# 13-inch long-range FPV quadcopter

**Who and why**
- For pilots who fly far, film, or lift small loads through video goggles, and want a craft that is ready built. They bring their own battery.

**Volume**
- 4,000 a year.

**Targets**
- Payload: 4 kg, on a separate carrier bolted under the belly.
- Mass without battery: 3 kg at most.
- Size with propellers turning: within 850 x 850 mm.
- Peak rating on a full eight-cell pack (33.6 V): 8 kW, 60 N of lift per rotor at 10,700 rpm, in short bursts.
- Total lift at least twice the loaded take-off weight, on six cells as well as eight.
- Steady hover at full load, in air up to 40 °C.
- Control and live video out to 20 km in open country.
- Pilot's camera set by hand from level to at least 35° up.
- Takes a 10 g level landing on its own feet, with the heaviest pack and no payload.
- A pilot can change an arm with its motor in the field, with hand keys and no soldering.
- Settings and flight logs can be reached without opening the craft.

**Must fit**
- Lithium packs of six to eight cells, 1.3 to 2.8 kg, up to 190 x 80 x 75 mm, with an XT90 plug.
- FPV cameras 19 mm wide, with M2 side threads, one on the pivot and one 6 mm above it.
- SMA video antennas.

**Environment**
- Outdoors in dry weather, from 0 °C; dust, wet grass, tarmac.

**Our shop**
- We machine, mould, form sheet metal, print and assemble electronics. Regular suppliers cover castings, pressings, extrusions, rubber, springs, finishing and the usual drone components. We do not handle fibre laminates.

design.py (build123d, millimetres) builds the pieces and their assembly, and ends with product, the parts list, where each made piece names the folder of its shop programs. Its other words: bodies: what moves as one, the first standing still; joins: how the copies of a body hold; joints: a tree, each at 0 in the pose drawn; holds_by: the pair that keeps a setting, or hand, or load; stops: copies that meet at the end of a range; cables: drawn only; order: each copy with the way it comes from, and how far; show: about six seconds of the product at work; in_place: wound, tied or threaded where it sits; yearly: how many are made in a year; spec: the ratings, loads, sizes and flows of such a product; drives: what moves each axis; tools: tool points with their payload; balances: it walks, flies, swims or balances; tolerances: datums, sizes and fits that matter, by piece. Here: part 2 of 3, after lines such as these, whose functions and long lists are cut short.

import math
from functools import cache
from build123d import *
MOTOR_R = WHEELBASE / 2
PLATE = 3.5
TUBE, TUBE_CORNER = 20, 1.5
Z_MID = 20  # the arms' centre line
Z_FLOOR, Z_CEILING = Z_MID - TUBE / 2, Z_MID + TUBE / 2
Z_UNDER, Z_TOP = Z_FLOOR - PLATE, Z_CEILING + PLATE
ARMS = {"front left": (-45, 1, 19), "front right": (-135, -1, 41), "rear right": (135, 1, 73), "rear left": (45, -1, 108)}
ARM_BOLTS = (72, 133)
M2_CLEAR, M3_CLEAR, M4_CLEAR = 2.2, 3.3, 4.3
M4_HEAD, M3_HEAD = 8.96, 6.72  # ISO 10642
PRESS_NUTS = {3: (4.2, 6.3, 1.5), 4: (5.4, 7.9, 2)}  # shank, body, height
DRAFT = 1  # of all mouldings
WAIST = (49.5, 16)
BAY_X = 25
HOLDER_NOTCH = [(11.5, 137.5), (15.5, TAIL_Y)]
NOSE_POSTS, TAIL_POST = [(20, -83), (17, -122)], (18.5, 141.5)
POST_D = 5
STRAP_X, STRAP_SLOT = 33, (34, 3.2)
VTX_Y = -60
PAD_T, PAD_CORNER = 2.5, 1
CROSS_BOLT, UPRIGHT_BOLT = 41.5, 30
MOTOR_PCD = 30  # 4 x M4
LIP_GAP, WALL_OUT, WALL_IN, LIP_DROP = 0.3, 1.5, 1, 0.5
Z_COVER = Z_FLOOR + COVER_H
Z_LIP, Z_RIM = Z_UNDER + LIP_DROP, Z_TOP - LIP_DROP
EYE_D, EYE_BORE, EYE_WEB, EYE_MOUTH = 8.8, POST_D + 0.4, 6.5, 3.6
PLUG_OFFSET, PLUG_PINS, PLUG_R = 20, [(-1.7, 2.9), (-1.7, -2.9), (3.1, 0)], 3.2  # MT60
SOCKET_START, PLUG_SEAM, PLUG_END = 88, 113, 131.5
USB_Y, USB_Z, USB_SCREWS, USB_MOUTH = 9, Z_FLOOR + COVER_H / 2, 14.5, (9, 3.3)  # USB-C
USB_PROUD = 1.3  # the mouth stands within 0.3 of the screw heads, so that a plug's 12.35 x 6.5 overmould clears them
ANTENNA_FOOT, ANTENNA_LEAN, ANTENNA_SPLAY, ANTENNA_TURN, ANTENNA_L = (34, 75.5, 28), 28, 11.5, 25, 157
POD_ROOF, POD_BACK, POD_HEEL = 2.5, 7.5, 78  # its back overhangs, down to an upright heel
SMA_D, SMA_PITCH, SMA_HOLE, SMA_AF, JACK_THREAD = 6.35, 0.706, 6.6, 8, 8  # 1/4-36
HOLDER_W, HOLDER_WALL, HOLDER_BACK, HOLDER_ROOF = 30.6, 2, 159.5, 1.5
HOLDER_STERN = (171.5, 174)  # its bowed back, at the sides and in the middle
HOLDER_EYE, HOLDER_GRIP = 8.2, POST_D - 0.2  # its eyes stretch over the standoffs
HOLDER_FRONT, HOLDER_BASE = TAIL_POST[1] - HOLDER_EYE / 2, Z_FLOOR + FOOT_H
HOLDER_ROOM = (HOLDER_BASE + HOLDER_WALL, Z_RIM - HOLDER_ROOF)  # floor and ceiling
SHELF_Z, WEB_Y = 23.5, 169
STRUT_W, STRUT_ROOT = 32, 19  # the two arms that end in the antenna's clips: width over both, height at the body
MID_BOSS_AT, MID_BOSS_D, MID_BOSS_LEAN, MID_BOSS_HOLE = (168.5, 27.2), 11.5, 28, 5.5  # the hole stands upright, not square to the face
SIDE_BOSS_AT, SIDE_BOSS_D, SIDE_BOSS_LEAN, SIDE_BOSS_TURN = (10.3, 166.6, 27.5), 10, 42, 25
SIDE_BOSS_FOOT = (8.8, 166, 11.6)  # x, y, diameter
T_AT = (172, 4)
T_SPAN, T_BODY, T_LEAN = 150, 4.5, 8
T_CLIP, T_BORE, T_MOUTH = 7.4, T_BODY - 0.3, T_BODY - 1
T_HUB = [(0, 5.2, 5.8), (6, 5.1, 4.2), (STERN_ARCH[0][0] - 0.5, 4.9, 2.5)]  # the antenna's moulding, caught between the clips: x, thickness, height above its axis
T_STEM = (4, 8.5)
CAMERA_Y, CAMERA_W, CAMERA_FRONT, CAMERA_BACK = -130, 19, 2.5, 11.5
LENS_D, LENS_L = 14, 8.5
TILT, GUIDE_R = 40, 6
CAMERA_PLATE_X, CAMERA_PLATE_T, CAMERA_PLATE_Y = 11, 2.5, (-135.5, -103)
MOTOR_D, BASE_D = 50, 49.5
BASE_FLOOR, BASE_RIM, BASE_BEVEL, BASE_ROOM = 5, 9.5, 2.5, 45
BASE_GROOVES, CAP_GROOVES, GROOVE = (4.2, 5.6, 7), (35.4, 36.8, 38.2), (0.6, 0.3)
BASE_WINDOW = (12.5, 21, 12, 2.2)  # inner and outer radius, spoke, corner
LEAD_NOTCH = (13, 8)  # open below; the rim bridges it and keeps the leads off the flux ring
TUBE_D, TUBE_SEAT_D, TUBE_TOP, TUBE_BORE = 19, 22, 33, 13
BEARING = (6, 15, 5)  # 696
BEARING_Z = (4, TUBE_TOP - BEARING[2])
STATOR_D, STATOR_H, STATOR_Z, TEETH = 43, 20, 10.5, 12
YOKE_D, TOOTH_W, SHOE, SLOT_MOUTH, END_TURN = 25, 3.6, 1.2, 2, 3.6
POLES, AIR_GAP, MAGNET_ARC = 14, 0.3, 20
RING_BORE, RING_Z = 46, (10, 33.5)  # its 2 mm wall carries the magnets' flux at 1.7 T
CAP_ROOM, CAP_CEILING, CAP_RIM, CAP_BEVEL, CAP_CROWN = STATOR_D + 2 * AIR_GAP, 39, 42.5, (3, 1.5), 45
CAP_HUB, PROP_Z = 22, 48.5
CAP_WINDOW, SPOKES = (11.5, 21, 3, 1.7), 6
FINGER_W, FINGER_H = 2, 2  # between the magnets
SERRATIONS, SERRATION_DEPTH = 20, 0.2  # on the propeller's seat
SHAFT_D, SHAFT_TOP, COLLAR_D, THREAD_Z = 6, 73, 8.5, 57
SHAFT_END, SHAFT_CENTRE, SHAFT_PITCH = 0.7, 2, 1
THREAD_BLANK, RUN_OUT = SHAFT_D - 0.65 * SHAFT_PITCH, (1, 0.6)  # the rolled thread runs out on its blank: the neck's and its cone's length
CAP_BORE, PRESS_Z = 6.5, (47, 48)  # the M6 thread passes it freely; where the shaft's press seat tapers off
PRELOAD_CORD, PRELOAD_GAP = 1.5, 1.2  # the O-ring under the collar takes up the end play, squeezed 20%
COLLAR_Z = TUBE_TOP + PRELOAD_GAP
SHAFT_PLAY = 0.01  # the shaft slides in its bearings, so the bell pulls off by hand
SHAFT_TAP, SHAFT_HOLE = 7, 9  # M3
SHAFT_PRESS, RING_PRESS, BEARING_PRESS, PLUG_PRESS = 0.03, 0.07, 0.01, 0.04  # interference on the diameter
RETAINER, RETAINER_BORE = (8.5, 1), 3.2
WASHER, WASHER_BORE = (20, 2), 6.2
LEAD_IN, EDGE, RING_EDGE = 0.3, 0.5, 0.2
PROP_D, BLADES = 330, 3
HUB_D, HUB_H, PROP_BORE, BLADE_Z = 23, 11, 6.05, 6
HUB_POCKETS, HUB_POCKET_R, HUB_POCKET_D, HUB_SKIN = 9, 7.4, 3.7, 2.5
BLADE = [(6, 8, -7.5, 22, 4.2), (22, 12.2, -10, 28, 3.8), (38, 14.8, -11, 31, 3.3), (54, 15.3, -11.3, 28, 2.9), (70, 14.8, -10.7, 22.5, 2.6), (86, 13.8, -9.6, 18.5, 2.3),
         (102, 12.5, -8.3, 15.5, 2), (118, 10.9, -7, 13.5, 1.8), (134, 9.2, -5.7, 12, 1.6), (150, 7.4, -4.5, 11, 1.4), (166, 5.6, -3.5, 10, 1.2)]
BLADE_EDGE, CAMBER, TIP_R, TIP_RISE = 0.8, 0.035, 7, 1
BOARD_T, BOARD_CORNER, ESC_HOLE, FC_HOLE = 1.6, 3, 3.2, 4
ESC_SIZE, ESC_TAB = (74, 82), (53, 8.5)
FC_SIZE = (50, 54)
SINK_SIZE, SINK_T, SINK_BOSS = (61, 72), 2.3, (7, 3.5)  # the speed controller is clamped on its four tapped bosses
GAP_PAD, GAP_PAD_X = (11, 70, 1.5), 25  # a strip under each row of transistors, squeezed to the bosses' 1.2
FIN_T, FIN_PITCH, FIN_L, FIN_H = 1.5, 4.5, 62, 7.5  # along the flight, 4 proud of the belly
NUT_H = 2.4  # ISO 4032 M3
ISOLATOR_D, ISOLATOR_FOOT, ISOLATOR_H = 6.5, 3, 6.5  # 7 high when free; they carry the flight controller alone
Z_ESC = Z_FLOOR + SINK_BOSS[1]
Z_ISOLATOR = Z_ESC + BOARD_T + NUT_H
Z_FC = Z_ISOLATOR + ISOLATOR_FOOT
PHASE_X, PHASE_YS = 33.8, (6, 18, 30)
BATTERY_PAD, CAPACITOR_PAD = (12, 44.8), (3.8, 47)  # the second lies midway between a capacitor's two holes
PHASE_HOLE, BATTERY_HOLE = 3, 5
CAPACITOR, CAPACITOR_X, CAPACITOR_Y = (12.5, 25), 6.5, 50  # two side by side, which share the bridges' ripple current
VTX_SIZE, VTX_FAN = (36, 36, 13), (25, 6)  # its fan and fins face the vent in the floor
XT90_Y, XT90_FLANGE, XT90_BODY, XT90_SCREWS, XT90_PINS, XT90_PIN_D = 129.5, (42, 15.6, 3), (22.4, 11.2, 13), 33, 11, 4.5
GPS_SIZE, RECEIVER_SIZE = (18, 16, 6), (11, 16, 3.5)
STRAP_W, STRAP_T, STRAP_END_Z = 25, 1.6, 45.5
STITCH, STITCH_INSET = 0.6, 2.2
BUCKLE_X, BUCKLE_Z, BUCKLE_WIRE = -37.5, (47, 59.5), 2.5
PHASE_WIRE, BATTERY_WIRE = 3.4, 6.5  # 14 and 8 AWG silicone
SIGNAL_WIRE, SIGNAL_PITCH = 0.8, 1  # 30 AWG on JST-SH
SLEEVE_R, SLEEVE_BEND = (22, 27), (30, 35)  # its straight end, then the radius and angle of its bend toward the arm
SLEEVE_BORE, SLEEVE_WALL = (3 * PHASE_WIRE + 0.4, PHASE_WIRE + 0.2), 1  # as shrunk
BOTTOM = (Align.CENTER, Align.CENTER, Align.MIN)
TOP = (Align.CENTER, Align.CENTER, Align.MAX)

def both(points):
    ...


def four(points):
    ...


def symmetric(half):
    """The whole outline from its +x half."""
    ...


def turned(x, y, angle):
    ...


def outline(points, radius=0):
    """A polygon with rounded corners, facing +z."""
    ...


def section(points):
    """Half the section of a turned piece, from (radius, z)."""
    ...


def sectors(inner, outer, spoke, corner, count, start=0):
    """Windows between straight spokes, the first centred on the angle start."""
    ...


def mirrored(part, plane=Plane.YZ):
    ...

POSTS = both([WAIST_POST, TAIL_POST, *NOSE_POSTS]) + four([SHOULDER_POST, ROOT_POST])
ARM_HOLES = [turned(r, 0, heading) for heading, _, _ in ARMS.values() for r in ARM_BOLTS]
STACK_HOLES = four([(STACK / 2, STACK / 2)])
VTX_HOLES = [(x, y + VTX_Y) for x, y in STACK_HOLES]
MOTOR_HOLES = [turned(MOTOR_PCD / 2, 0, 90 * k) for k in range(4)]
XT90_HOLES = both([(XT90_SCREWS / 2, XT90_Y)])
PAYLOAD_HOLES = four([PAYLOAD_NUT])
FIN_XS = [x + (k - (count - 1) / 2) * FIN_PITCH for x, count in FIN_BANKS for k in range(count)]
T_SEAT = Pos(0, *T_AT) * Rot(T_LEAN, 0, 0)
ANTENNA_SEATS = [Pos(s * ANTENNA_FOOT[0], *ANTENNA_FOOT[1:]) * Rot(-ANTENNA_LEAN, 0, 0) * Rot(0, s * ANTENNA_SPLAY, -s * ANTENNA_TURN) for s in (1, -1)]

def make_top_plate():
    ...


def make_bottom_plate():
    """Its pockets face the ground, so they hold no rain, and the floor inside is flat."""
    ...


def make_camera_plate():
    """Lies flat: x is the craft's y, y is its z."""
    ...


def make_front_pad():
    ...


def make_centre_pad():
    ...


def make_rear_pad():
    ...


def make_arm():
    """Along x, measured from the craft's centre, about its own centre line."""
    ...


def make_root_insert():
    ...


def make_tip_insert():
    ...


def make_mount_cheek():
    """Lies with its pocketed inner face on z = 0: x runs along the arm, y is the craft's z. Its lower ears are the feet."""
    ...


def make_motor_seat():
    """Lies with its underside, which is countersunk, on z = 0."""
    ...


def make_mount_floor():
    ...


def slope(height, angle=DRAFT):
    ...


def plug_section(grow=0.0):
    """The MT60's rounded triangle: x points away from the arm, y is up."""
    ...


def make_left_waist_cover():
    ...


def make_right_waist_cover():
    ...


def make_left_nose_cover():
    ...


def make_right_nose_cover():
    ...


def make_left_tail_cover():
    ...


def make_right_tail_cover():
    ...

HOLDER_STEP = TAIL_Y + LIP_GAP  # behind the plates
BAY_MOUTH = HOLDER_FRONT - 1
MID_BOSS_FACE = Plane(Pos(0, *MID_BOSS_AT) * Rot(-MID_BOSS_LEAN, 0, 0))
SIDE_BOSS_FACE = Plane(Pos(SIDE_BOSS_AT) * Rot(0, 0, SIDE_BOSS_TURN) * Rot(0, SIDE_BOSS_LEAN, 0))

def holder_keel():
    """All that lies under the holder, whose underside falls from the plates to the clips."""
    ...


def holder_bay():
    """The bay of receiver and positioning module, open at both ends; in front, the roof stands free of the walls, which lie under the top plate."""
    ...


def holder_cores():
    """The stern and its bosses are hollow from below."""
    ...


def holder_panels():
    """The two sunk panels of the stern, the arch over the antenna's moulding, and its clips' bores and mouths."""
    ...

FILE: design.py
@cache
def make_tail_holder():
    """Carries receiver, positioning module and T antenna."""
    half, (ty, tz), (corner, stern), (boss_y, boss_z) = HOLDER_W / 2, T_AT, HOLDER_STERN, MID_BOSS_AT
    with BuildPart() as holder:
        with BuildSketch():
            with BuildLine():
                Polyline((half, corner), (half, TAIL_POST[1]), (-half, TAIL_POST[1]), (-half, corner))
                ThreePointArc((-half, corner), (0, stern), (half, corner))
            make_face()
            with Locations((0, TAIL_POST[1])):
                SlotCenterToCenter(2 * TAIL_POST[0], HOLDER_EYE)
        extrude(amount=Z_RIM, dir=(0, 0, 1))
        draft(holder.faces().sort_by(Axis.Z)[1:-1], Plane.XY, DRAFT)
        extrude(Plane.YZ * outline([(HOLDER_BACK, SHELF_Z), (stern, SHELF_Z), (stern, Z_RIM), (HOLDER_BACK - slope(Z_RIM - SHELF_Z), Z_RIM)]), half, both=True, mode=Mode.SUBTRACT)
        with BuildSketch(Plane.XY.offset(Z_COVER)):  # the roof fills the top plate's notch
            (inner, _), (outer, _) = HOLDER_NOTCH
            for s in (1, -1):
                add(outline([(s * x, y) for x, y in ((inner - 2 * LIP_GAP, HOLDER_FRONT), (outer - 3 * LIP_GAP, HOLDER_STEP), (BAY_X, HOLDER_STEP), (BAY_X, HOLDER_FRONT))]))
        extrude(amount=Z_RIM - Z_COVER, mode=Mode.SUBTRACT)
        with BuildPart():  # struts
            with BuildSketch(Plane.YZ):
                add(outline([(HOLDER_STEP + 2, 0), (ty, 0), (ty, tz + T_CLIP / 2), (HOLDER_STEP + 2 + slope(STRUT_ROOT), STRUT_ROOT)]))
                with Locations(T_AT):
                    Circle(T_CLIP / 2)
            extrude(amount=STRUT_W / 2, both=True)
            extrude(outline(symmetric([(STRUT_W / 2, HOLDER_FRONT), (STRUT_W / 2, ty + T_CLIP)])), Z_TOP, taper=DRAFT, mode=Mode.INTERSECT)
        with BuildPart():  # the column, which ends in the middle boss
            with Locations((0, boss_y, 0)):
                Cone(MID_BOSS_D / 2 + slope(boss_z), MID_BOSS_D / 2 - slope(Z_TOP - boss_z), Z_TOP, align=BOTTOM)
            split(bisect_by=MID_BOSS_FACE, keep=Keep.BOTTOM)
        with BuildPart():  # two closed bosses that look outward
            x, y, d = SIDE_BOSS_FOOT
            with BuildSketch(Plane(Pos(x, y, SHELF_Z) * Rot(0, 0, SIDE_BOSS_TURN))):
                Circle(d / 2)
            with BuildSketch(SIDE_BOSS_FACE):
                Circle(SIDE_BOSS_D / 2)
            loft()
            mirror(about=Plane.YZ)
        with Locations([(x, y, HOLDER_BASE) for x, y in both([TAIL_POST])]):
            Cylinder(HOLDER_GRIP / 2, TUBE, align=BOTTOM, mode=Mode.SUBTRACT)
            Cone(EYE_BORE / 2, HOLDER_GRIP / 2, 1, align=BOTTOM, mode=Mode.SUBTRACT)
        for room in (holder_keel(), holder_bay(), holder_cores(), holder_panels()):
            add(room, mode=Mode.SUBTRACT)
    return holder.part


# ================================================================ motor
def grooves(radius, heights):
    """Rings of the trim band, from the bottom up."""
    w, deep = GROOVE
    return [p for z in heights for p in ((radius, z), (radius - deep, z), (radius - deep, z + w), (radius, z + w))]


def make_motor_base():
    """The leads leave along +x."""
    r, seat, c = BASE_D / 2, (BEARING[1] - BEARING_PRESS) / 2, LEAD_IN
    lower, upper = BEARING_Z[0] + BEARING[2], BEARING_Z[1]
    with BuildPart() as base:
        revolve(section([(seat + c, 0), (r - BASE_BEVEL, 0), (r, BASE_BEVEL), *grooves(r, BASE_GROOVES), (r, BASE_RIM - EDGE), (r - EDGE, BASE_RIM),
                         (BASE_ROOM / 2, BASE_RIM), (BASE_ROOM / 2, BASE_FLOOR), (TUBE_SEAT_D / 2, BASE_FLOOR), (TUBE_SEAT_D / 2, STATOR_Z), (TUBE_D / 2, STATOR_Z),
                         (TUBE_D / 2, TUBE_TOP - EDGE), (TUBE_D / 2 - EDGE, TUBE_TOP), (seat + c, TUBE_TOP), (seat, TUBE_TOP - c), (seat, upper),
                         (TUBE_BORE / 2, upper), (TUBE_BORE / 2, lower), (seat, lower), (seat, c)]), Axis.Z)
        extrude(sectors(*BASE_WINDOW, 4), BASE_FLOOR, mode=Mode.SUBTRACT)
        with Locations((BASE_ROOM / 2, 0, 0)):
            Box(8, *LEAD_NOTCH, align=BOTTOM, mode=Mode.SUBTRACT)
        with PolarLocations(MOTOR_PCD / 2, 4, 45):
            Cylinder(2, BASE_FLOOR, align=BOTTOM, mode=Mode.SUBTRACT)  # M4
    return base.part


def make_bell_cap():
    r, bore, c = MOTOR_D / 2, CAP_BORE / 2, LEAD_IN
    spigot, foot = (RING_BORE + RING_PRESS) / 2, STATOR_Z + STATOR_H
    with BuildPart() as cap:
        revolve(section([(CAP_ROOM / 2, foot - FINGER_H), (spigot - c, foot - FINGER_H), (spigot - c, foot), (spigot, foot + c), (spigot, RING_Z[1]), (r - EDGE, RING_Z[1]), (r, RING_Z[1] + EDGE), *grooves(r, CAP_GROOVES),
                         (r, CAP_RIM - CAP_BEVEL[1]), (r - CAP_BEVEL[0], CAP_RIM), (CAP_HUB / 2, CAP_CROWN), (CAP_HUB / 2, PROP_Z - c), (CAP_HUB / 2 - c, PROP_Z),
                         (bore, PROP_Z), (bore, CAP_CEILING + c), (bore + c, CAP_CEILING), (CAP_ROOM / 2, CAP_CEILING)]), Axis.Z)
        extrude(Plane.XY.offset(CAP_CEILING) * sectors(*CAP_WINDOW, SPOKES), PROP_Z - CAP_CEILING, mode=Mode.SUBTRACT)
        with BuildSketch(Plane.XY.offset(foot)):  # fingers space the magnets and take their torque
            Circle(r)
            with PolarLocations(CAP_ROOM / 2, POLES, 180 / POLES):
                Rectangle(MOTOR_D - CAP_ROOM, FINGER_W, mode=Mode.SUBTRACT)
        extrude(amount=-FINGER_H, mode=Mode.SUBTRACT)
        with BuildPart(mode=Mode.PRIVATE) as groove:  # serrations grip the propeller's hub
            extrude(Plane.YZ.offset(bore - c) * outline([(0, -SERRATION_DEPTH), *both([(SERRATION_DEPTH, 0)])]), CAP_HUB / 2 - bore + 2 * c)
        with Locations((0, 0, PROP_Z)), PolarLocations(0, SERRATIONS, 180 / SERRATIONS):
            add(groove.part, mode=Mode.SUBTRACT)
    return cap.part


def make_flux_ring():
    with BuildPart() as ring:
        with Locations((0, 0, RING_Z[0])):
            Cylinder(MOTOR_D / 2, RING_Z[1] - RING_Z[0], align=BOTTOM)
            Cylinder(RING_BORE / 2, RING_Z[1] - RING_Z[0], align=BOTTOM, mode=Mode.SUBTRACT)
        chamfer(ring.edges().filter_by(GeomType.CIRCLE), RING_EDGE)
    return ring.part


def make_motor_shaft():
    r, journal, seat, foot, c = SHAFT_D / 2, (SHAFT_D - SHAFT_PLAY) / 2, (CAP_BORE + SHAFT_PRESS) / 2, BEARING_Z[0], LEAD_IN
    with BuildPart() as shaft:
        revolve(section([(0, foot + SHAFT_HOLE + 0.75), (1.25, foot + SHAFT_HOLE), (1.25, foot + SHAFT_TAP), (1.5, foot + SHAFT_TAP), (1.5, foot), (journal - c, foot), (journal, foot + c),
                         (journal, COLLAR_Z), (COLLAR_D / 2, COLLAR_Z), (COLLAR_D / 2, CAP_CEILING), (seat, CAP_CEILING), (seat, PRESS_Z[0]), (r, PRESS_Z[1]),
                         (r, THREAD_Z - sum(RUN_OUT)), (THREAD_BLANK / 2, THREAD_Z - RUN_OUT[0]), (THREAD_BLANK / 2, THREAD_Z), (r, THREAD_Z),
                         (r, SHAFT_TOP - SHAFT_END), (r - SHAFT_END, SHAFT_TOP), (SHAFT_CENTRE / 2, SHAFT_TOP), (0, SHAFT_TOP - SHAFT_CENTRE * math.sqrt(3) / 2)]), Axis.Z)  # M6 at the top, round a centre hole
    return shaft.part


def ring(outer, bore, height, edge=0):
    with BuildPart() as disc:
        Cylinder(outer / 2, height, align=BOTTOM)
        if edge:
            chamfer(disc.edges().filter_by(GeomType.CIRCLE), edge)
        Cylinder(bore / 2, height, align=BOTTOM, mode=Mode.SUBTRACT)
    return disc.part


def make_shaft_retainer():
    return ring(RETAINER[0], RETAINER_BORE, RETAINER[1])


def make_preload_ring():
    with BuildPart() as o_ring:
        Torus((SHAFT_D + PRELOAD_CORD) / 2, PRELOAD_CORD / 2)
    return o_ring.part


def make_prop_washer():
    return ring(WASHER[0], WASHER_BORE, WASHER[1], LEAD_IN)


def make_stator_core():
    with BuildPart() as core:
        with BuildSketch():
            Circle(STATOR_D / 2)
            Circle(STATOR_D / 2 - SHOE, mode=Mode.SUBTRACT)
            with PolarLocations(STATOR_D / 2, TEETH, 180 / TEETH):
                Rectangle(4 * SHOE, SLOT_MOUTH, mode=Mode.SUBTRACT)
            with PolarLocations(STATOR_D / 2 - SHOE / 2, TEETH):
                Rectangle((STATOR_D - YOKE_D) / 2, TOOTH_W, align=(Align.MAX, Align.CENTER))
            Circle(YOKE_D / 2)
            Circle(TUBE_D / 2 + 0.02, mode=Mode.SUBTRACT)
        extrude(amount=STATOR_H)
        chamfer(core.edges().filter_by(GeomType.CIRCLE).group_by(SortBy.RADIUS)[0], LEAD_IN)
    return core.part


def make_stator_winding():
    """Twelve coils, each thicker toward the rim, and the wires that link them under the stack."""
    inner, outer = YOKE_D / 2 + 0.1, STATOR_D / 2 - SHOE - 0.7
    with BuildPart() as coil:
        for x, rise in ((inner, END_TURN - 1.4), (outer, END_TURN)):
            width = 2 * x * math.tan(math.pi / TEETH) - 0.6
            with BuildSketch(Plane.YZ.offset(x)):
                RectangleRounded(width, STATOR_H + 2 * rise, rise * 0.9)
        loft()
        Box(STATOR_D, TOOTH_W, STATOR_H, mode=Mode.SUBTRACT)
    with BuildPart() as winding:
        with Locations((0, 0, STATOR_H / 2)), PolarLocations(0, TEETH):
            add(coil.part)
        with Locations((0, 0, -1.6)):
            add(ring(YOKE_D + 3, YOKE_D - 1, 1.2))
    return winding.part


def make_magnet():
    with BuildPart() as magnet:
        with BuildSketch():
            Circle(RING_BORE / 2 - 0.03)
            Circle(STATOR_D / 2 + AIR_GAP, mode=Mode.SUBTRACT)
            add(outline([(0, 0), turned(MOTOR_D, 0, -MAGNET_ARC / 2), turned(MOTOR_D, 0, MAGNET_ARC / 2)]), mode=Mode.INTERSECT)
        extrude(amount=STATOR_H)
    return magnet.part


def make_bearing_inner_ring():
    return ring(8.9, BEARING[0], BEARING[2])


def make_bearing_outer_ring():
    return ring(BEARING[1], 9.1, BEARING[2], 0.2)


def make_lead_sleeve():
    radius, angle = SLEEVE_BEND
    with BuildPart() as sleeve:
        with BuildLine():
            Line((SLEEVE_R[0], 0), (SLEEVE_R[1], 0))
            JernArc((SLEEVE_R[1], 0), (1, 0), radius, angle)
        with BuildSketch(Plane.YZ.offset(SLEEVE_R[0])):
            SlotOverall(*(v + 2 * SLEEVE_WALL for v in SLEEVE_BORE))
            SlotOverall(*SLEEVE_BORE, mode=Mode.SUBTRACT)
        sweep()
    return sleeve.part


# ================================================================ propellers
def blade_line(row, s):
    """(y, z, half thickness) on the mean line, from the leading edge (s = 0) to the trailing edge (s = 1)."""
    radius, lead, trail, angle, thick = row
    width, a = lead - trail, math.radians(angle)
    z = BLADE_Z + TIP_RISE * (2 * radius / PROP_D) ** 2 + (0.5 - s) * width * math.tan(a) + CAMBER * width * (4 * s * (1 - s) - 0.6)
    return lead - s * width, z, (BLADE_EDGE + (thick - BLADE_EDGE) * 2.6 * math.sqrt(s) * (1 - s)) / math.cos(a) / 2


@cache
def make_anticlockwise_propeller():
    steps = [0, 0.04, 0.14, 0.3, 0.5, 0.75, 1]
    tip = PROP_D / 2
    with BuildPart() as blade:
        for row in BLADE:
            line = [blade_line(row, s) for s in steps]
            with BuildSketch(Plane.YZ.offset(row[0])):
                with BuildLine():
                    back = Spline([(y, z + t) for y, z, t in line])
                    face = Spline([(y, z - t) for y, z, t in line])
                    Line(back @ 0, face @ 0)
                    Line(back @ 1, face @ 1)
                make_face()
        loft()
        with BuildSketch():  # the tip, rounded on its leading side
            with Locations((tip - TIP_R, BLADE[-1][1] + 1.5 - TIP_R)):
                Rectangle(2 * TIP_R, 2 * TIP_R, align=Align.MIN)
                with Locations((TIP_R, 0)):
                    Rectangle(TIP_R, 2 * TIP_R, align=(Align.MIN, Align.MAX))
                Circle(TIP_R, mode=Mode.SUBTRACT)
        extrude(amount=HUB_H, mode=Mode.SUBTRACT)
    lean = math.tan(math.radians(DRAFT))
    with BuildPart() as propeller:
        revolve(section([(0, 0), (HUB_D / 2 - BLADE_Z * lean, 0), (HUB_D / 2, BLADE_Z), (HUB_D / 2 - (HUB_H - BLADE_Z) * lean, HUB_H), (0, HUB_H)]), Axis.Z)
        with PolarLocations(0, BLADES):
            add(blade.part)
        with PolarLocations(HUB_POCKET_R, HUB_POCKETS, 180 / HUB_POCKETS):  # cored from below
            Cone(HUB_POCKET_D / 2, HUB_POCKET_D / 2 - (HUB_H - HUB_SKIN) * lean, HUB_H - HUB_SKIN, align=BOTTOM, mode=Mode.SUBTRACT)
        Cylinder(PROP_BORE / 2, HUB_H, align=BOTTOM, mode=Mode.SUBTRACT)
    return propeller.part


def make_clockwise_propeller():
    return mirrored(make_anticlockwise_propeller(), Plane.XZ)


# ================================================================ boards and what goes with them
def board(plan, *holes):
    with BuildPart() as bare:
        extrude(plan, BOARD_T)
        for places, d in holes:
            with Locations(places):
                Cylinder(d / 2, BOARD_T, align=BOTTOM, mode=Mode.SUBTRACT)
    return bare.part


def make_speed_controller():
    x, y = ESC_SIZE[0] / 2, ESC_SIZE[1] / 2
    plan = outline(symmetric([(x, -y), (x, y), (ESC_TAB[0] / 2, y), (ESC_TAB[0] / 2, y + ESC_TAB[1])]), BOARD_CORNER / 2)
    return board(plan, (STACK_HOLES, ESC_HOLE), (four([(PHASE_X, v) for v in PHASE_YS]), PHASE_HOLE), (both([BATTERY_PAD]), BATTERY_HOLE))


def make_flight_controller():
    x, y = FC_SIZE[0] / 2, FC_SIZE[1] / 2
    return board(outline(symmetric([(x, -y), (x, y)]), BOARD_CORNER), (STACK_HOLES, FC_HOLE))


def make_heat_sink():
    """Its fins hang through the bottom plate into the air."""
    with BuildPart() as sink:
        Box(*SINK_SIZE, SINK_T, align=BOTTOM)
        with BuildSketch(), Locations([(x, 0) for x in FIN_XS]):
            Rectangle(FIN_T, FIN_L)
        extrude(amount=-FIN_H)
        with Locations(STACK_HOLES):
            Cylinder(SINK_BOSS[0] / 2, SINK_BOSS[1], align=BOTTOM)
            Cylinder(1.5, SINK_BOSS[1], align=BOTTOM, mode=Mode.SUBTRACT)  # M3
    return sink.part


def make_thermal_pad():
    with BuildPart() as gap_pad:
        Box(*GAP_PAD, align=BOTTOM)
    return gap_pad.part


def make_isolator():
    r, neck, top = ISOLATOR_D / 2, FC_HOLE / 2, ISOLATOR_FOOT + BOARD_T
    with BuildPart() as grommet:
        revolve(section([(1.5, 0), (r, 0), (r, ISOLATOR_FOOT), (neck, ISOLATOR_FOOT), (neck, top), (r, top), (r, ISOLATOR_H), (1.5, ISOLATOR_H)]), Axis.Z)
    return grommet.part


def make_capacitor():
    with BuildPart() as can:
        Cylinder(CAPACITOR[0] / 2, CAPACITOR[1], align=BOTTOM)
        fillet(can.edges().filter_by(GeomType.CIRCLE), 0.8)
    return can.part


def make_video_transmitter():
    """The fan draws outside air from below and blows it out between the fins, fore and aft."""
    (w, d, h), (fan_d, fan_h) = VTX_SIZE, VTX_FAN
    with BuildPart() as case:
        with BuildSketch():
            RectangleRounded(w, d, 2.5)
        extrude(amount=h)
        with GridLocations(3.5, 0, 7, 1):
            Box(2.3, d, fan_h, align=BOTTOM, mode=Mode.SUBTRACT)
        Cylinder(fan_d / 2, fan_h, align=BOTTOM, mode=Mode.SUBTRACT)
        with BuildSketch(Plane.XY.offset(fan_h)):
            Circle(fan_d / 4)
            with PolarLocations(fan_d / 3, 9):
                Rectangle(fan_d / 3.5, 0.8, rotation=25)
        extrude(amount=1 - fan_h)
        with Locations(STACK_HOLES):
            Cylinder(1.5, 6, align=BOTTOM, mode=Mode.SUBTRACT)
    return case.part


def make_positioning_module():
    w, d, h = GPS_SIZE
    with BuildPart() as module:
        Box(w, d, h - 3, align=BOTTOM)
        Box(d - 1, d - 1, h, align=BOTTOM)  # ceramic patch
    return module.part


def make_receiver():
    with BuildPart() as module:
        Box(*RECEIVER_SIZE, align=BOTTOM)
        fillet(module.edges().filter_by(Axis.Y), 0.8)
    return module.part


def make_camera():
    """About its pivot, looking along -y."""
    with BuildPart() as camera:
        with Locations((0, -CAMERA_FRONT, 0)):
            Box(CAMERA_W, CAMERA_FRONT + CAMERA_BACK, CAMERA_W, align=(Align.CENTER, Align.MIN, Align.CENTER))
        fillet(camera.edges().filter_by(Axis.Y), 1.2)
        with BuildSketch(Plane.XZ.offset(CAMERA_FRONT)):
            Circle(LENS_D / 2)
        extrude(amount=LENS_L)
        chamfer(camera.edges().sort_by(Axis.Y)[0], 1.5)
        with BuildSketch(Plane.XZ.offset(CAMERA_FRONT + LENS_L)):
            Circle(LENS_D / 2 - 2.5)
        extrude(amount=-1.5, mode=Mode.SUBTRACT)
        with Locations([Pos(s * CAMERA_W / 2, 0, z) * Rot(0, s * 90, 0) for s in (1, -1) for z in (0, GUIDE_R)]):
            Cylinder(1, 5, align=TOP, mode=Mode.SUBTRACT)
    return camera.part


def make_camera_lens():
    with BuildPart() as glass:
        Cylinder(LENS_D / 2 - 2.5, 1.5, align=BOTTOM)
        chamfer(glass.edges().sort_by(Axis.Z)[-1], 0.5)
    return glass.part

def make_friction_washer():
    return ring(5, 2, CAMERA_PLATE_X - CAMERA_W / 2 + 0.2)  # squeezed 0.2


def make_motor_socket():
    """MT60, along +z from its soldered end."""
    length = PLUG_SEAM - SOCKET_START
    with BuildPart() as socket:
        extrude(plug_section(), length)
        for z in (9, 10.5):
            extrude(Plane.XY.offset(z) * (plug_section(1) - plug_section(-0.25)), 0.6, mode=Mode.SUBTRACT)
        extrude(Plane.XY.offset(length) * plug_section(-1), -8, mode=Mode.SUBTRACT)
        with Locations(PLUG_PINS):
            Cylinder(PHASE_WIRE / 2 + 0.1, 5, align=BOTTOM, mode=Mode.SUBTRACT)
    return socket.part


def make_motor_plug():
    """MT60, along +z from the seam."""
    length = PLUG_END - PLUG_SEAM
    with BuildPart() as plug:
        extrude(plug_section(), length)
        extrude(plug_section(PLUG_PRESS / 2 - 1), -7.5)
        for z in (0, 1.5, 3):
            extrude(Plane.XY.offset(z) * (plug_section(1) - plug_section(-0.25)), 0.6, mode=Mode.SUBTRACT)
        extrude(Plane.XY.offset(length) * plug_section(-0.9), -5, mode=Mode.SUBTRACT)
    return plug.part


def make_battery_socket():
    """XT90 panel socket; its flange lies on z = 0."""
    (w, d, t), (body_w, body_d, body_h) = XT90_FLANGE, XT90_BODY
    with BuildPart() as socket:
        with BuildSketch():
            RectangleRounded(w, d, 1.5)
        extrude(amount=t)
        with BuildSketch():
            RectangleRounded(body_w, body_d, 1.5)
        extrude(amount=-body_h)
        x, y = body_w / 2 - 1.2, body_d / 2 - 1.1
        extrude(Plane.XY.offset(t) * outline([(x, -y), (x, y), (2.5 - x, y), (-x, y - 2.5), (-x, 2.5 - y), (2.5 - x, -y)]), -body_h, mode=Mode.SUBTRACT)
        with Locations(both([(XT90_PINS / 2, 0)])):
            Cylinder(XT90_PIN_D / 2, body_h, align=TOP, mode=Mode.SUBTRACT)
            with Locations((0, 0, 1.5 - body_h)):
                Cylinder(XT90_PIN_D / 2 + 0.6, 1, mode=Mode.SUBTRACT)
        with Locations([(x, y, t) for x, y in both([(XT90_SCREWS / 2, 0)])]):
            CounterSinkHole(M3_CLEAR / 2, M3_HEAD / 2, counter_sink_angle=90)
    return socket.part


def make_battery_pin():
    with BuildPart() as pin:
        with Locations((0, 0, 1)):
            Cylinder(XT90_PIN_D / 2, XT90_BODY[2] + 6, align=TOP)
            Cylinder(1.2, 6, align=TOP, mode=Mode.SUBTRACT)
        with Locations((0, 0, 1.5 - XT90_BODY[2])):  # the collar that is moulded into the housing
            Cylinder(XT90_PIN_D / 2 + 0.6, 1)
        chamfer(pin.edges().group_by(Axis.Z)[-1].sort_by(SortBy.LENGTH)[-1], 0.5)
    return pin.part


def make_usb_socket():
    """USB-C panel socket: the flange bears on z = 0, the mouth looks along +z, the screws lie along x."""
    with BuildPart() as socket:
        with BuildSketch():
            SlotOverall(USB_SCREWS + 4.5, 5.5)
        extrude(amount=-3.5)
        Box(11, 5.5, 6, align=TOP)
        with BuildSketch():
            SlotOverall(*USB_MOUTH)
        extrude(amount=WALL_IN + WALL_OUT + USB_PROUD)
        with BuildSketch(Plane.XY.offset(WALL_IN + WALL_OUT + USB_PROUD)):
            SlotOverall(8.3, 2.6)
            Rectangle(6.6, 0.7, mode=Mode.SUBTRACT)
        extrude(amount=-6.2, mode=Mode.SUBTRACT)
        with GridLocations(USB_SCREWS, 0, 2, 1):
            Cylinder(1, 3.5, align=TOP, mode=Mode.SUBTRACT)
    return socket.part


def hexagon(flats, height, bore=0):
    with BuildPart() as prism:
        with BuildSketch():
            RegularPolygon(flats / 2, 6, major_radius=False)
            if bore:
                Circle(bore / 2, mode=Mode.SUBTRACT)
        extrude(amount=height)
    return prism.part


def make_antenna_jack():
    """SMA bulkhead jack; z = 0 is the pod's outer face."""
    with BuildPart() as jack:
        with Locations((0, 0, -POD_ROOF)):
            Cylinder(SMA_D / 2, POD_ROOF + JACK_THREAD, align=BOTTOM)
            Cylinder(1.8, 7, align=TOP)
            with Locations((0, 0, -2)):
                add(hexagon(SMA_AF, 2))
    return jack.part


def make_jack_nut():
    return hexagon(SMA_AF, 2, SMA_D)


def make_antenna_plug():
    with BuildPart() as plug:
        with Locations((0, 0, 3.5)):
            add(hexagon(SMA_AF, 8.5))
            Cylinder(SMA_D / 2, 5, align=BOTTOM, mode=Mode.SUBTRACT)
    return plug.part


def make_video_antenna():
    cap = ANTENNA_L - 15
    with BuildPart() as antenna:
        revolve(section([(0, 12), (3, 12), (3, 24), (2.2, 28), (2.2, cap - 4), (3, cap - 3), (3, cap), (6, cap), (7, cap + 1), (7, ANTENNA_L - 1), (6, ANTENNA_L), (0, ANTENNA_L)]), Axis.Z)
    return antenna.part


def make_t_antenna():
    """Along x, with its stem up."""
    end, hub, belly = T_SPAN / 2, STRUT_W / 2 + 0.8, T_HUB[-1][2]
    half = [(hub, T_BODY / 2), (hub + 0.5, 1.4), (hub + 3, 1.4), (hub + 3.5, 0.8), (end - 12, 0.8), (end - 11.5, 1.6), (end - 0.8, 1.6), (end, 0.9), (end, 0)]
    with BuildPart() as antenna:
        for x, thick, height in sorted({(s * x, thick, height) for x, thick, height in T_HUB for s in (1, -1)}):
            with BuildSketch(Plane.YZ.offset(x)), Locations((0, (height - belly) / 2)):
                RectangleRounded(thick, height + belly, T_BODY / 2)
        loft()
        revolve(outline(symmetric(half)), Axis.X)
        Cylinder(T_STEM[0] / 2, T_STEM[1], align=BOTTOM)
    return antenna.part


def make_battery_strap():
    """Drawn where it sits, closed and empty: under the top plate, up through both slots, and back on itself through the buckle."""
    inner = STRAP_X - STRAP_SLOT[1] / 2
    outer, under, rise = inner + STRAP_T, Z_CEILING - STRAP_T, Z_TOP + PAD_T
    with BuildPart() as strap:
        with BuildSketch(Plane.XZ):
            with BuildLine():
                face = Spline((37.9, 45.3), (33.8, 59), (24.6, 70), (11.6, 76.2), (0, 77.4), (-14, 75.2), (-28, 71.8), (-38.5, 68), (-42.6, 61), (-38, 55.6), (-32, 56.2), (-22.5, 61.3),
                              (-10, 71), (0, 74.2), (11, 73), (22.5, 67.4), (30.8, 57.6), (34.7, 45), (inner, rise))
                Polyline((inner, rise), (inner, Z_CEILING), (-inner, Z_CEILING), (-inner, rise), (BUCKLE_X + 2.4, BUCKLE_Z[0]), (BUCKLE_X - 1.5, BUCKLE_Z[0] - 1), (-outer, rise),
                         (-outer, under + 1), (1 - outer, under), (outer - 1, under), (outer, under + 1), (outer, rise), (36.3, 45), (37.9, 45.3))
            make_face()
            with BuildSketch(mode=Mode.SUBTRACT):  # the eye of the fold
                with BuildLine():
                    fold = Spline((-12, 73.8), (-28, 70.2), (-37.7, 66.6), (-41, 61), (-37.7, 57.2), (-32.3, 57.8), (-23.3, 62.7), (-11.5, 72.2))
                    Line(fold @ 0, fold @ 1)
                make_face()
            with Locations((BUCKLE_X, BUCKLE_Z[0])):
                Circle(BUCKLE_WIRE / 2 + STRAP_T)
                Circle(BUCKLE_WIRE / 2, mode=Mode.SUBTRACT)
        extrude(amount=STRAP_W / 2, both=True)
        with BuildSketch(*(Plane.XZ.offset(s * (STRAP_W / 2 - STITCH_INSET)) for s in (1, -1))):  # the stitched seams
            trace(face.trim(0.05, 0.5), STITCH)
        extrude(amount=STITCH / 2, both=True, mode=Mode.SUBTRACT)
        with BuildPart(mode=Mode.SUBTRACT):  # the rounded end of the outer layer
            with BuildSketch(Plane.XZ):
                with BuildLine():
                    Spline((36.4, 44), (32.3, 58.3), (23.5, 68.7))
                    Polyline((23.5, 68.7), (45, 68.7), (45, 44), (36.4, 44))
                make_face()
            extrude(amount=STRAP_W, both=True)
            with BuildSketch(Plane.YZ), Locations((0, STRAP_END_Z + STRAP_W)):
                SlotOverall(2 * STRAP_W, STRAP_W + 1, rotation=90)
            extrude(amount=2 * STRAP_X, mode=Mode.SUBTRACT)
    return strap.part


def make_buckle():
    """Lies flat, its bars along x."""
    with BuildPart() as buckle:
        with BuildSketch(mode=Mode.PRIVATE) as path:
            RectangleRounded(STRAP_W + 5.5, BUCKLE_Z[1] - BUCKLE_Z[0], 2.5)
        way = path.wire()
        with BuildSketch(Plane(way @ 0, z_dir=way % 0)):
            Circle(BUCKLE_WIRE / 2)
        sweep(path=way)
    return buckle.part


# ================================================================ fasteners
def screw(d, length, head, key, depth):
    """head: its outline (radius, z) from the shank to the top; key: across the socket's flats."""
    top = head[-1][1]
    with BuildPart() as bolt:
        revolve(section([(0, -length), (0.38 * d, -length), (d / 2, 0.12 * d - length), *head, (0, top)]), Axis.Z)
        with Locations((0, 0, top - depth)):
            add(hexagon(key, depth), mode=Mode.SUBTRACT)
    return bolt.part


def button_screw(length):
    return screw(3, length, [(1.5, 0), (2.85, 0), (2.85, 0.25), (2.6, 0.7), (2, 1.3), (1.3, 1.65)], 2, 1.1)


def cap_screw(length):
    return screw(3, length, [(1.5, 0), (2.75, 0), (2.75, 2.7), (2.5, 3)], 2.5, 1.65)


def countersunk_screw(d, length):
    head = {3: M3_HEAD, 4: M4_HEAD}[d]
    return screw(d, length, [(d / 2, (d - head) / 2), (head / 2, 0)], d / 2 + 0.5, 0.44 * d)


def pan_screw(length):
    return screw(2, length, [(1, 0), (2, 0), (2, 0.7), (1.7, 1.25), (1.2, 1.6)], 1.4, 0.9)


def make_lock_nut():
    with BuildPart() as nut:
        add(hexagon(5.5, 2.4))
        with Locations((0, 0, 2.4)):
            Cone(2.6, 2.2, 1.6, align=BOTTOM)
        Cylinder(1.5, 4, align=BOTTOM, mode=Mode.SUBTRACT)
    return nut.part


def make_board_nut():
    return hexagon(5.5, NUT_H, 3)


def make_propeller_nut():
    with BuildPart() as nut:
        revolve(section([(0, 0), (7.1, 0), (7.1, 1.1), (4.8, 2), (4.8, 6.6), (4, 7.5), (0, 7.5)]), Axis.Z)
        add(hexagon(10, 5.2))
        Cylinder(SHAFT_D / 2, 7.5, align=BOTTOM, mode=Mode.SUBTRACT)
    return nut.part


def press_nut(d):
    shank, body, height = PRESS_NUTS[d]
    with BuildPart() as nut:
        revolve(section([(d / 2, -0.9), (shank / 2, -0.9), (shank / 2, 0), (body / 2, 0), (body / 2, height), (d / 2, height)]), Axis.Z)
    return nut.part


def make_standoff():
    return ring(POST_D, 3, TUBE, 0.2)


# ================================================================ where things sit
FLIP = Rot(180, 0, 0)
ARM_AT = [Rot(0, 0, heading) for heading, _, _ in ARMS.values()]
HANDS = [hand for _, hand, _ in ARMS.values()]
MOUNT_AT = [arm * Pos(MOTOR_R, 0, 0) for arm in ARM_AT]
STATOR_AT = [mount * Pos(0, 0, Z_TOP) * Rot(0, 0, 180 - 45 * hand) for mount, hand in zip(MOUNT_AT, HANDS)]
ROTOR_AT = [Pos(*turned(MOTOR_R, 0, heading), Z_TOP) * Rot(0, 0, blade) for heading, _, blade in ARMS.values()]
PLUG_AT = [arm * Location(Plane((0, hand * PLUG_OFFSET, Z_MID), x_dir=(0, hand, 0), z_dir=(1, 0, 0))) for arm, hand in zip(ARM_AT, HANDS)]
CAMERA_AT = Pos(0, CAMERA_Y, Z_MID)
CAMERA_SIDES = [CAMERA_AT * Pos(0, 0, z) * Rot(0, s * 90, 0) for s in (1, -1) for z in (0, GUIDE_R)]
USB_AT = Pos(WAIST[0] - WALL_IN, USB_Y, USB_Z) * Rot(0, 90, 0)
XT90_AT = Pos(0, XT90_Y, Z_TOP)
MODULE_DEPTH = 2.5 + GPS_SIZE[1] / 2
RECEIVER_AT = Pos(0, BAY_MOUTH, HOLDER_ROOM[0]) * Rot(DRAFT, 0, 0) * Pos(0, MODULE_DEPTH, 0)
GPS_AT = Pos(0, BAY_MOUTH, HOLDER_ROOM[1]) * Rot(-DRAFT, 0, 0) * Pos(0, MODULE_DEPTH, -GPS_SIZE[2])
CHEEK_FACE = TUBE / 2 + PLATE
SLEEVE_AT = [stator * Pos(0, 0, LEAD_NOTCH[1] - SLEEVE_WALL - SLEEVE_BORE[1] / 2) * Rot(90 - 90 * hand, 0, 0) for stator, hand in zip(STATOR_AT, HANDS)]

if __name__ == "__main__":
    arm, root_insert, tip_insert, cheek, seat, floor = make_arm(), make_root_insert(), make_tip_insert(), make_mount_cheek(), make_motor_seat(), make_mount_floor()
    base, core, winding, sleeve, cap, flux_ring, magnet = make_motor_base(), make_stator_core(), make_stator_winding(), make_lead_sleeve(), make_bell_cap(), make_flux_ring(), make_magnet()
    shaft, retainer, preload_ring, inner_ring, outer_ring = make_motor_shaft(), make_shaft_retainer(), make_preload_ring(), make_bearing_inner_ring(), make_bearing_outer_ring()
    clockwise, anticlockwise, washer, propeller_nut = make_clockwise_propeller(), make_anticlockwise_propeller(), make_prop_washer(), make_propeller_nut()
    socket, plug, standoff, isolator, camera_plate, front_pad = make_motor_socket(), make_motor_plug(), make_standoff(), make_isolator(), make_camera_plate(), make_front_pad()
    jack, jack_nut, antenna_plug, antenna, pin, friction_washer = make_antenna_jack(), make_jack_nut(), make_antenna_plug(), make_video_antenna(), make_battery_pin(), make_friction_washer()
    frame_screw, stack_screw, retainer_screw, mount_bolt, cross_bolt = button_screw(8), button_screw(22), button_screw(6), cap_screw(30), cap_screw(32)
    arm_bolt, motor_screw, socket_screw, camera_screw, usb_screw = countersunk_screw(4, 30), countersunk_screw(4, 8), countersunk_screw(3, 10), pan_screw(8), pan_screw(6)
    lock_nut, board_nut, arm_nut, mount_nut, thermal_pad, capacitor = make_lock_nut(), make_board_nut(), press_nut(4), press_nut(3), make_thermal_pad(), make_capacitor()
    assembly = Compound(children=[
        Pos(0, 0, Z_UNDER) * make_bottom_plate(),  # Bottom plate-1
        Pos(0, 0, Z_CEILING) * make_top_plate(),  # Top plate-1
        *[Pos(x, y, Z_FLOOR) * standoff for x, y in POSTS],  # Standoff
        *[Pos(x, y, Z_UNDER) * FLIP * frame_screw for x, y in POSTS + VTX_HOLES],  # Bottom screw, thread lock
        *[Pos(x, y, Z_TOP) * frame_screw for x, y in POSTS],  # Top screw, thread lock
        Location() * make_left_waist_cover(),  # Left waist cover-1
        Location() * make_right_waist_cover(),  # Right waist cover-1
        Location() * make_left_nose_cover(),  # Left nose cover-1
        Location() * make_right_nose_cover(),  # Right nose cover-1
        Location() * make_left_tail_cover(),  # Left tail cover-1
        Location() * make_right_tail_cover(),  # Right tail cover-1
        Location() * make_tail_holder(),  # Tail holder-1
        Pos(0, 0, Z_TOP) * front_pad,  # Front pad-1
        Pos(0, 0, Z_TOP + PAD_T) * Rot(0, 180, 0) * front_pad,  # Front pad-2
        Pos(0, 0, Z_TOP) * make_centre_pad(),  # Centre pad-1
        Pos(0, 0, Z_TOP) * make_rear_pad(),  # Rear pad-1
        Location() * make_battery_strap(),  # Battery strap-1
        Location(Plane.YZ.offset(BUCKLE_X)) * Pos(0, sum(BUCKLE_Z) / 2) * make_buckle(),  # Strap buckle-1
        *[at * Pos(0, 0, Z_MID) * arm for at in ARM_AT],  # Arm
        *[at * Pos(sum(ARM_BOLTS) / 2, 0, Z_MID) * root_insert for at in ARM_AT],  # Root insert
        *[at * Pos(0, 0, Z_MID) * tip_insert for at in MOUNT_AT],  # Tip insert
        *[Pos(x, y, Z_TOP) * arm_bolt for x, y in ARM_HOLES],  # Arm bolt, thread lock
        *[Pos(x, y, Z_UNDER) * FLIP * arm_nut for x, y in ARM_HOLES],  # Arm press nut
        *[Pos(x, y, Z_FLOOR) * arm_nut for x, y in PAYLOAD_HOLES],  # Payload press nut
        *[at * Rot(0, 0, turn) * Pos(0, -TUBE / 2, 0) * Rot(90, 0, 0) * cheek for at in MOUNT_AT for turn in (180, 0)],  # Mount cheek
        *[at * Pos(0, 0, Z_CEILING) * seat for at in MOUNT_AT],  # Motor seat
        *[at * Pos(0, 0, Z_UNDER) * floor for at in MOUNT_AT],  # Mount floor
        *[at * Pos(s * UPRIGHT_BOLT, 0, Z_TOP) * mount_bolt for at in MOUNT_AT for s in (1, -1)],  # Mount bolt, thread lock
        *[at * Pos(s * UPRIGHT_BOLT, 0, Z_UNDER) * FLIP * mount_nut for at in MOUNT_AT for s in (1, -1)],  # Mount press nut
        *[at * Pos(s * CROSS_BOLT, -h * CHEEK_FACE, Z_MID) * Rot(h * 90, 0, 0) * cross_bolt for at, h in zip(MOUNT_AT, HANDS) for s in (1, -1)],  # Cross bolt
        *[at * Pos(s * CROSS_BOLT, h * CHEEK_FACE, Z_MID) * Rot(-h * 90, 0, 0) * lock_nut for at, h in zip(MOUNT_AT, HANDS) for s in (1, -1)],  # Cross nut
        *[at * Pos(x, y, Z_CEILING) * FLIP * motor_screw for at in MOUNT_AT for x, y in MOTOR_HOLES],  # Motor screw, thread lock
        *[at * base for at in STATOR_AT],  # Motor base
        *[at * Pos(0, 0, STATOR_Z) * core for at in STATOR_AT],  # Stator core
        *[at * Pos(0, 0, STATOR_Z) * winding for at in STATOR_AT],  # Stator winding
        *[at * sleeve for at in SLEEVE_AT],  # Lead sleeve
        *[at * Pos(0, 0, z) * outer_ring for at in STATOR_AT for z in BEARING_Z],  # Bearing outer ring
        *[at * Pos(0, 0, z) * inner_ring for at in ROTOR_AT for z in BEARING_Z],  # Bearing inner ring
        *[at * cap for at in ROTOR_AT],  # Bell cap
        *[at * flux_ring for at in ROTOR_AT],  # Flux ring
        *[at * Pos(0, 0, STATOR_Z) * Rot(0, 0, k * 360 / POLES) * magnet for at in ROTOR_AT for k in range(POLES)],  # Rotor magnet
        *[at * shaft for at in ROTOR_AT],  # Motor shaft
        *[at * Pos(0, 0, TUBE_TOP + PRELOAD_GAP / 2) * preload_ring for at in ROTOR_AT],  # Preload O-ring
        *[at * Pos(0, 0, BEARING_Z[0] - RETAINER[1]) * retainer for at in ROTOR_AT],  # Shaft retainer
        *[at * Pos(0, 0, BEARING_Z[0] - RETAINER[1]) * FLIP * retainer_screw for at in ROTOR_AT],  # Retainer screw, thread lock
        *[at * Pos(0, 0, PROP_Z) * clockwise for at in ROTOR_AT[0::2]],  # Clockwise propeller
        *[at * Pos(0, 0, PROP_Z) * anticlockwise for at in ROTOR_AT[1::2]],  # Anticlockwise propeller
        *[at * Pos(0, 0, PROP_Z + HUB_H) * washer for at in ROTOR_AT],  # Prop washer
        *[at * Pos(0, 0, PROP_Z + HUB_H + WASHER[1]) * propeller_nut for at in ROTOR_AT],  # Prop lock nut
        *[at * Pos(0, 0, SOCKET_START) * socket for at in PLUG_AT],  # Motor socket
        *[at * Pos(0, 0, PLUG_SEAM) * plug for at in PLUG_AT],  # Motor plug
        Pos(0, 0, Z_FLOOR) * make_heat_sink(),  # Heat sink-1
        *[Pos(s * GAP_PAD_X, 0, Z_FLOOR + SINK_T) * thermal_pad for s in (1, -1)],  # Thermal pad
        Pos(0, 0, Z_ESC) * make_speed_controller(),  # Speed controller board-1
        Pos(0, 0, Z_FC) * make_flight_controller(),  # Flight controller board-1
        *[Pos(x, y, Z_ESC + BOARD_T) * board_nut for x, y in STACK_HOLES],  # Board nut, thread lock
        *[Pos(x, y, Z_ISOLATOR) * isolator for x, y in STACK_HOLES],  # Isolator
        *[Pos(x, y, Z_UNDER) * FLIP * stack_screw for x, y in STACK_HOLES],  # Stack screw
        *[Pos(x, y, Z_ISOLATOR + ISOLATOR_H) * lock_nut for x, y in STACK_HOLES],  # Stack nut
        *[Pos(s * CAPACITOR_X, CAPACITOR_Y, Z_FLOOR + CAPACITOR[0] / 2) * Rot(-90, 0, 0) * capacitor for s in (1, -1)],  # Capacitor
        Pos(0, VTX_Y, Z_FLOOR) * make_video_transmitter(),  # Video transmitter-1
        GPS_AT * make_positioning_module(),  # Positioning module-1
        RECEIVER_AT * make_receiver(),  # Receiver-1
        T_SEAT * make_t_antenna(),  # T antenna-1
        *[at * jack for at in ANTENNA_SEATS],  # Antenna jack
        *[at * jack_nut for at in ANTENNA_SEATS],  # Jack nut
        *[at * antenna_plug for at in ANTENNA_SEATS],  # Antenna plug
        *[at * antenna for at in ANTENNA_SEATS],  # Video antenna
        XT90_AT * make_battery_socket(),  # Battery socket-1
        *[XT90_AT * Pos(s * XT90_PINS / 2, 0) * pin for s in (1, -1)],  # Battery pin
        *[Pos(x, y, Z_TOP + XT90_FLANGE[2]) * socket_screw for x, y in XT90_HOLES],  # Socket screw
        *[Pos(x, y, Z_CEILING) * FLIP * mount_nut for x, y in XT90_HOLES],  # Socket nut
        USB_AT * make_usb_socket(),  # USB socket-1
        *[USB_AT * Pos(s * USB_SCREWS / 2, 0, WALL_IN + WALL_OUT) * usb_screw for s in (1, -1)],  # USB screw, thread lock
        *[Location(Plane.YZ.offset(x)) * camera_plate for x in (CAMERA_PLATE_X, -CAMERA_PLATE_X - CAMERA_PLATE_T)],  # Camera plate
        CAMERA_AT * make_camera(),  # Camera-1
        CAMERA_AT * Rot(90, 0, 0) * Pos(0, 0, CAMERA_FRONT + LENS_L - 1.5) * make_camera_lens(),  # Camera lens-1
        *[at * Pos(0, 0, CAMERA_PLATE_X) * FLIP * friction_washer for at in CAMERA_SIDES],  # Friction washer
        *[at * Pos(0, 0, CAMERA_PLATE_X + CAMERA_PLATE_T) * camera_screw for at in CAMERA_SIDES],  # Camera screw, thread lock
    ])


# ================================================================ product
def made(folder, material, finish, **more):
    return {"folder": folder, "material": material, "finish": finish, **more}


def unit(name, material, finish, grams, *threads, **more):
    return {"bought": name, "material": material, "finish": finish, "grams": grams, **({"threads": list(threads)} if threads else {}), **more}


def thread(male, d, pitch, start, end):
    return {"male": male, "d": d, "pitch": pitch, "from": list(start), "to": list(end)}


def copies(name, count, k=0):
    """The k-th set of so many copies."""
    return [f"{name}-{k * count + n + 1}" for n in range(count)]


def way(place, direction):
    """A direction in a place's own axes, in the craft's."""
    return [round(v, 4) for v in (place * Pos(direction)).position - place.position]


def put(names, direction=None, travel=30):
    names = [names] if isinstance(names, str) else names
    return {"put": names, "from": list(direction), "travel": travel} if direction else {"put": names}


def cable(d, colour, points, start=None, end=None, last="frame"):
    """A smooth run through points; start and end: the way it leaves and arrives."""
    p = [Vector(q) for q in points]
    ways = [((p[min(k + 1, len(p) - 1)] - p[k]).normalized() if k < len(p) - 1 else Vector()) + ((p[k] - p[k - 1]).normalized() if k else Vector()) for k in range(len(p))]
    ways[0], ways[-1] = Vector(start) if start else ways[0], Vector(end) if end else ways[-1]
    owners = ["frame"] * (len(p) - 1) + [last]
    return {"d": d, "finish": f"{colour} rubber", "through": [[b, [round(v, 2) for v in q], [round(v, 3) for v in w.normalized()]] for b, q, w in zip(owners, p, ways)]}


def harness(colours, points, start=None, end=None, last="frame"):
    """Signal wires side by side, at the pitch of their plug."""
    return [cable(SIGNAL_WIRE, colour, [(x + (k - (len(colours) - 1) / 2) * SIGNAL_PITCH, y, z) for x, y, z in points], start, end, last) for k, colour in enumerate(colours)]


def at(place, *point):
    return (place * Pos(point)).position


def motor_leads(k):
    """Three leads from the windings to the plug, and three from the socket to the speed controller."""
    arm_at, sleeve_at, hand = ARM_AT[k], SLEEVE_AT[k], HANDS[k]
    sx, sy = (math.copysign(1, v) for v in turned(1, 0, list(ARMS.values())[k][0]))
    mouth = sleeve_at * Pos(SLEEVE_R[1], SLEEVE_BEND[0]) * Rot(0, 0, SLEEVE_BEND[1]) * Pos(0, -SLEEVE_BEND[0])
    along, leads = way(arm_at, LEFT), []
    for (px, pz), side, pad_y, (bow, lift), (gx, gz), bay in zip(PLUG_PINS, (0, 1, -1), PHASE_YS[::-1], ((-1, 2.5), (-2, -2), (2.4, 0)), ((0.8, 1.9), (0.8, -1.9), (3.8, 0)),
                                                                 ((46, 26.5, 20.8), (44, 23, 16.5), (42, 14.5, 18.5))):
        y, pin_y = side * (PHASE_WIRE + 0.05), hand * (PLUG_OFFSET + px * 0.8)
        leads.append(cable(PHASE_WIRE, "black", [at(sleeve_at, STATOR_D / 2 - 1, y, 0), at(sleeve_at, SLEEVE_R[1], y, 0), at(mouth, 0, y, 0), at(mouth, 9, y, 0),
                                                 at(arm_at, 228, hand * (25 + bow), 31 + lift), at(arm_at, 190, hand * (17.5 + px * 0.8), 22 + pz * 0.7),
                                                 at(arm_at, PLUG_END, pin_y, Z_MID + pz * 0.7), at(arm_at, PLUG_END - 5, pin_y, Z_MID + pz * 0.7)], way(sleeve_at, LEFT), [-v for v in along]))
        leads.append(cable(PHASE_WIRE, "black", [(sx * PHASE_X, sy * pad_y, Z_ESC + BOARD_T + PHASE_WIRE / 2), (sx * bay[0], sy * bay[1], bay[2]), at(arm_at, 62, hand * (PLUG_OFFSET + gx - 4), Z_MID + gz),
                                                 at(arm_at, 76, hand * (PLUG_OFFSET + gx), Z_MID + gz), at(arm_at, SOCKET_START + 2, hand * (PLUG_OFFSET + px), Z_MID + pz)], None, along))
    return leads


def rotor(k):
    return [f"{name}-{k + 1}" for name in ("Bell cap", "Flux ring", "Motor shaft", "Preload O-ring", "Shaft retainer", "Retainer screw, thread lock", "Prop washer", "Prop lock nut")] + [
        propeller(k), *copies("Rotor magnet", POLES, k), *copies("Bearing inner ring", 2, k)]


def propeller(k):
    return f"{'Clockwise' if HANDS[k] > 0 else 'Anticlockwise'} propeller-{k // 2 + 1}"


def arm_joins(k):
    n = k + 1
    return [*([name, f"Motor base-{n}", "press"] for name in copies("Bearing outer ring", 2, k)),  # a light fit with retaining compound, against a shoulder
            *([name, f"Flux ring-{n}", "glue"] for name in copies("Rotor magnet", POLES, k)),
            *([name, f"Mount floor-{n}", "press"] for name in copies("Mount press nut", 2, k)),
            *([name, "Bottom plate-1", "press"] for name in copies("Arm press nut", 2, k)),
            [f"Stator core-{n}", f"Motor base-{n}", "glue"], [f"Lead sleeve-{n}", f"Motor base-{n}", "glue"],
            [f"Bell cap-{n}", f"Flux ring-{n}", "press"], [f"Motor shaft-{n}", f"Bell cap-{n}", "press"],  # the ring also takes retaining compound; the bell is then balanced
            [f"Root insert-{n}", f"Arm-{n}", "glue"], [f"Tip insert-{n}", f"Arm-{n}", "glue"],
            [f"Motor socket-{n}", "Left waist cover-1" if k in (0, 3) else "Right waist cover-1", "glue"],
            [f"Motor plug-{n}", f"Motor socket-{n}", "press"]]  # its three sprung contacts grip, and it pulls out by hand


UP, DOWN, LEFT, RIGHT, FORE, AFT = (0, 0, 1), (0, 0, -1), (1, 0, 0), (-1, 0, 0), (0, -1, 0), (0, 1, 0)


def arm_steps(k):
    """Bell, motor and arm, each built aside."""
    n, place, hand = k + 1, ARM_AT[k], HANDS[k]
    outer, inner, cheeks = copies("Bearing outer ring", 2, k), copies("Bearing inner ring", 2, k), copies("Mount cheek", 2, k)
    return [
        {"group": f"bell {n}", "steps": [put(f"Bell cap-{n}"), put(f"Flux ring-{n}", DOWN), put(copies("Rotor magnet", POLES, k), DOWN), put(f"Motor shaft-{n}", DOWN, 70), put(f"Preload O-ring-{n}", DOWN, 40)]},
        {"group": f"motor {n}", "steps": [
            put(f"Motor base-{n}"), put([outer[0], inner[0]], DOWN), put([outer[1], inner[1]], UP), put([f"Stator core-{n}", f"Stator winding-{n}"], UP, 40), put(f"Lead sleeve-{n}", DOWN),
            put(f"@bell {n}", UP, 50), put(f"Shaft retainer-{n}", DOWN), put(f"Retainer screw, thread lock-{n}", DOWN), put(f"Motor seat-{n}", DOWN), put(copies("Motor screw, thread lock", 4, k), DOWN)]},
        {"group": f"mount floor {n}", "steps": [put(f"Mount floor-{n}"), put(copies("Mount press nut", 2, k), DOWN)]},
        {"group": f"arm {n}", "steps": [
            put(f"Arm-{n}"), put(f"Root insert-{n}", way(place, (-1, 0, 0)), 90), put(f"Tip insert-{n}", way(place, (1, 0, 0)), 110), put(f"@motor {n}", UP), put(f"@mount floor {n}", DOWN),
            put(cheeks[0], way(place, (0, 1, 0))), put(cheeks[1], way(place, (0, -1, 0))), put(copies("Mount bolt, thread lock", 2, k), UP, 50),
            put(copies("Cross bolt", 2, k), way(place, (0, -hand, 0)), 50), put(copies("Cross nut", 2, k), way(place, (0, hand, 0)))]}]


def tail_steps(k, side):
    """The jack goes into the pod from the front, and is then pushed up through its roof."""
    axis = way(ANTENNA_SEATS[k], UP)
    jack = {"put": [f"Antenna jack-{k + 1}"], "path": [way(ANTENNA_SEATS[k], (0, 0, -JACK_THREAD - POD_ROOF - 0.2)), [0, -30, 0]]}
    return {"group": f"{side.lower()} tail", "steps": [put(f"{side} tail cover-1"), jack, put(f"Jack nut-{k + 1}", axis)]}


FRAME_ALLOY = "aluminium 6061-T6"
BLACK_NYLON = "#171718 plastic"
STATOR = "wound brushless stator 4320, 12 slots, 420 KV, 60 A, sensorless"
CAMERA = "FPV micro camera 19 x 19, 5 V 0.6 W"
XT90 = "XT90E-M battery panel socket, 90 A"
ANTENNA = "5.8 GHz RHCP video antenna, SMA, 150 long"
STRAP = "battery strap 25 x 400, hook and loop, with buckle"
ROTORS = [f"{name} rotor" for name in ARMS]
TOP_RPM = 10700
FC_X, FC_Y, FC_PLUG_Z = FC_SIZE[0] / 2, FC_SIZE[1] / 2, Z_FC + BOARD_T + 1.5
ESC_TOP = Z_ESC + BOARD_T
TAIL_RUN = [(13, 36, 24.5), (20, 48, 22), (20.5, 62, 15), (18, 78, 11.5), (16.5, 100, 11), (12.5, 122, 11.5)]  # of the radios' harnesses, outside the battery leads
CAMERA_SLACK = [(-5, -78, 26.5), (-3, -87, 20), (-2, -95, 12.5), (-1, -102, 17), (0, -109, 23.5)]  # the loop in the camera's harness, which pays out as it tilts

product = {
    "name": "13-inch long-range FPV quadcopter drone",
    "yearly": 4000,
    "pieces": {
        "Bottom plate": made("bottom_plate", FRAME_ALLOY, "black anodised"),
        "Top plate": made("top_plate", FRAME_ALLOY, "black anodised"),
        "Arm": made("arm", "aluminium 6061-T6", "black anodised"),
        "Mount cheek": made("mount_cheek", FRAME_ALLOY, "black anodised"),
        "Motor seat": made("motor_seat", FRAME_ALLOY, "black anodised"),
        "Mount floor": made("mount_floor", FRAME_ALLOY, "black anodised"),
        "Camera plate": made("camera_plate", FRAME_ALLOY, "black anodised"),
        "Root insert": made("root_insert", "PA6-GF30", BLACK_NYLON),
        "Tip insert": made("tip_insert", "PA6-GF30", BLACK_NYLON),
        "Left waist cover": made("left_waist_cover", "PA6-GF30", BLACK_NYLON),
        "Right waist cover": made("right_waist_cover", "PA6-GF30", BLACK_NYLON),
        "Left nose cover": made("left_nose_cover", "PA6-GF30", BLACK_NYLON),
        "Right nose cover": made("right_nose_cover", "PA6-GF30", BLACK_NYLON),
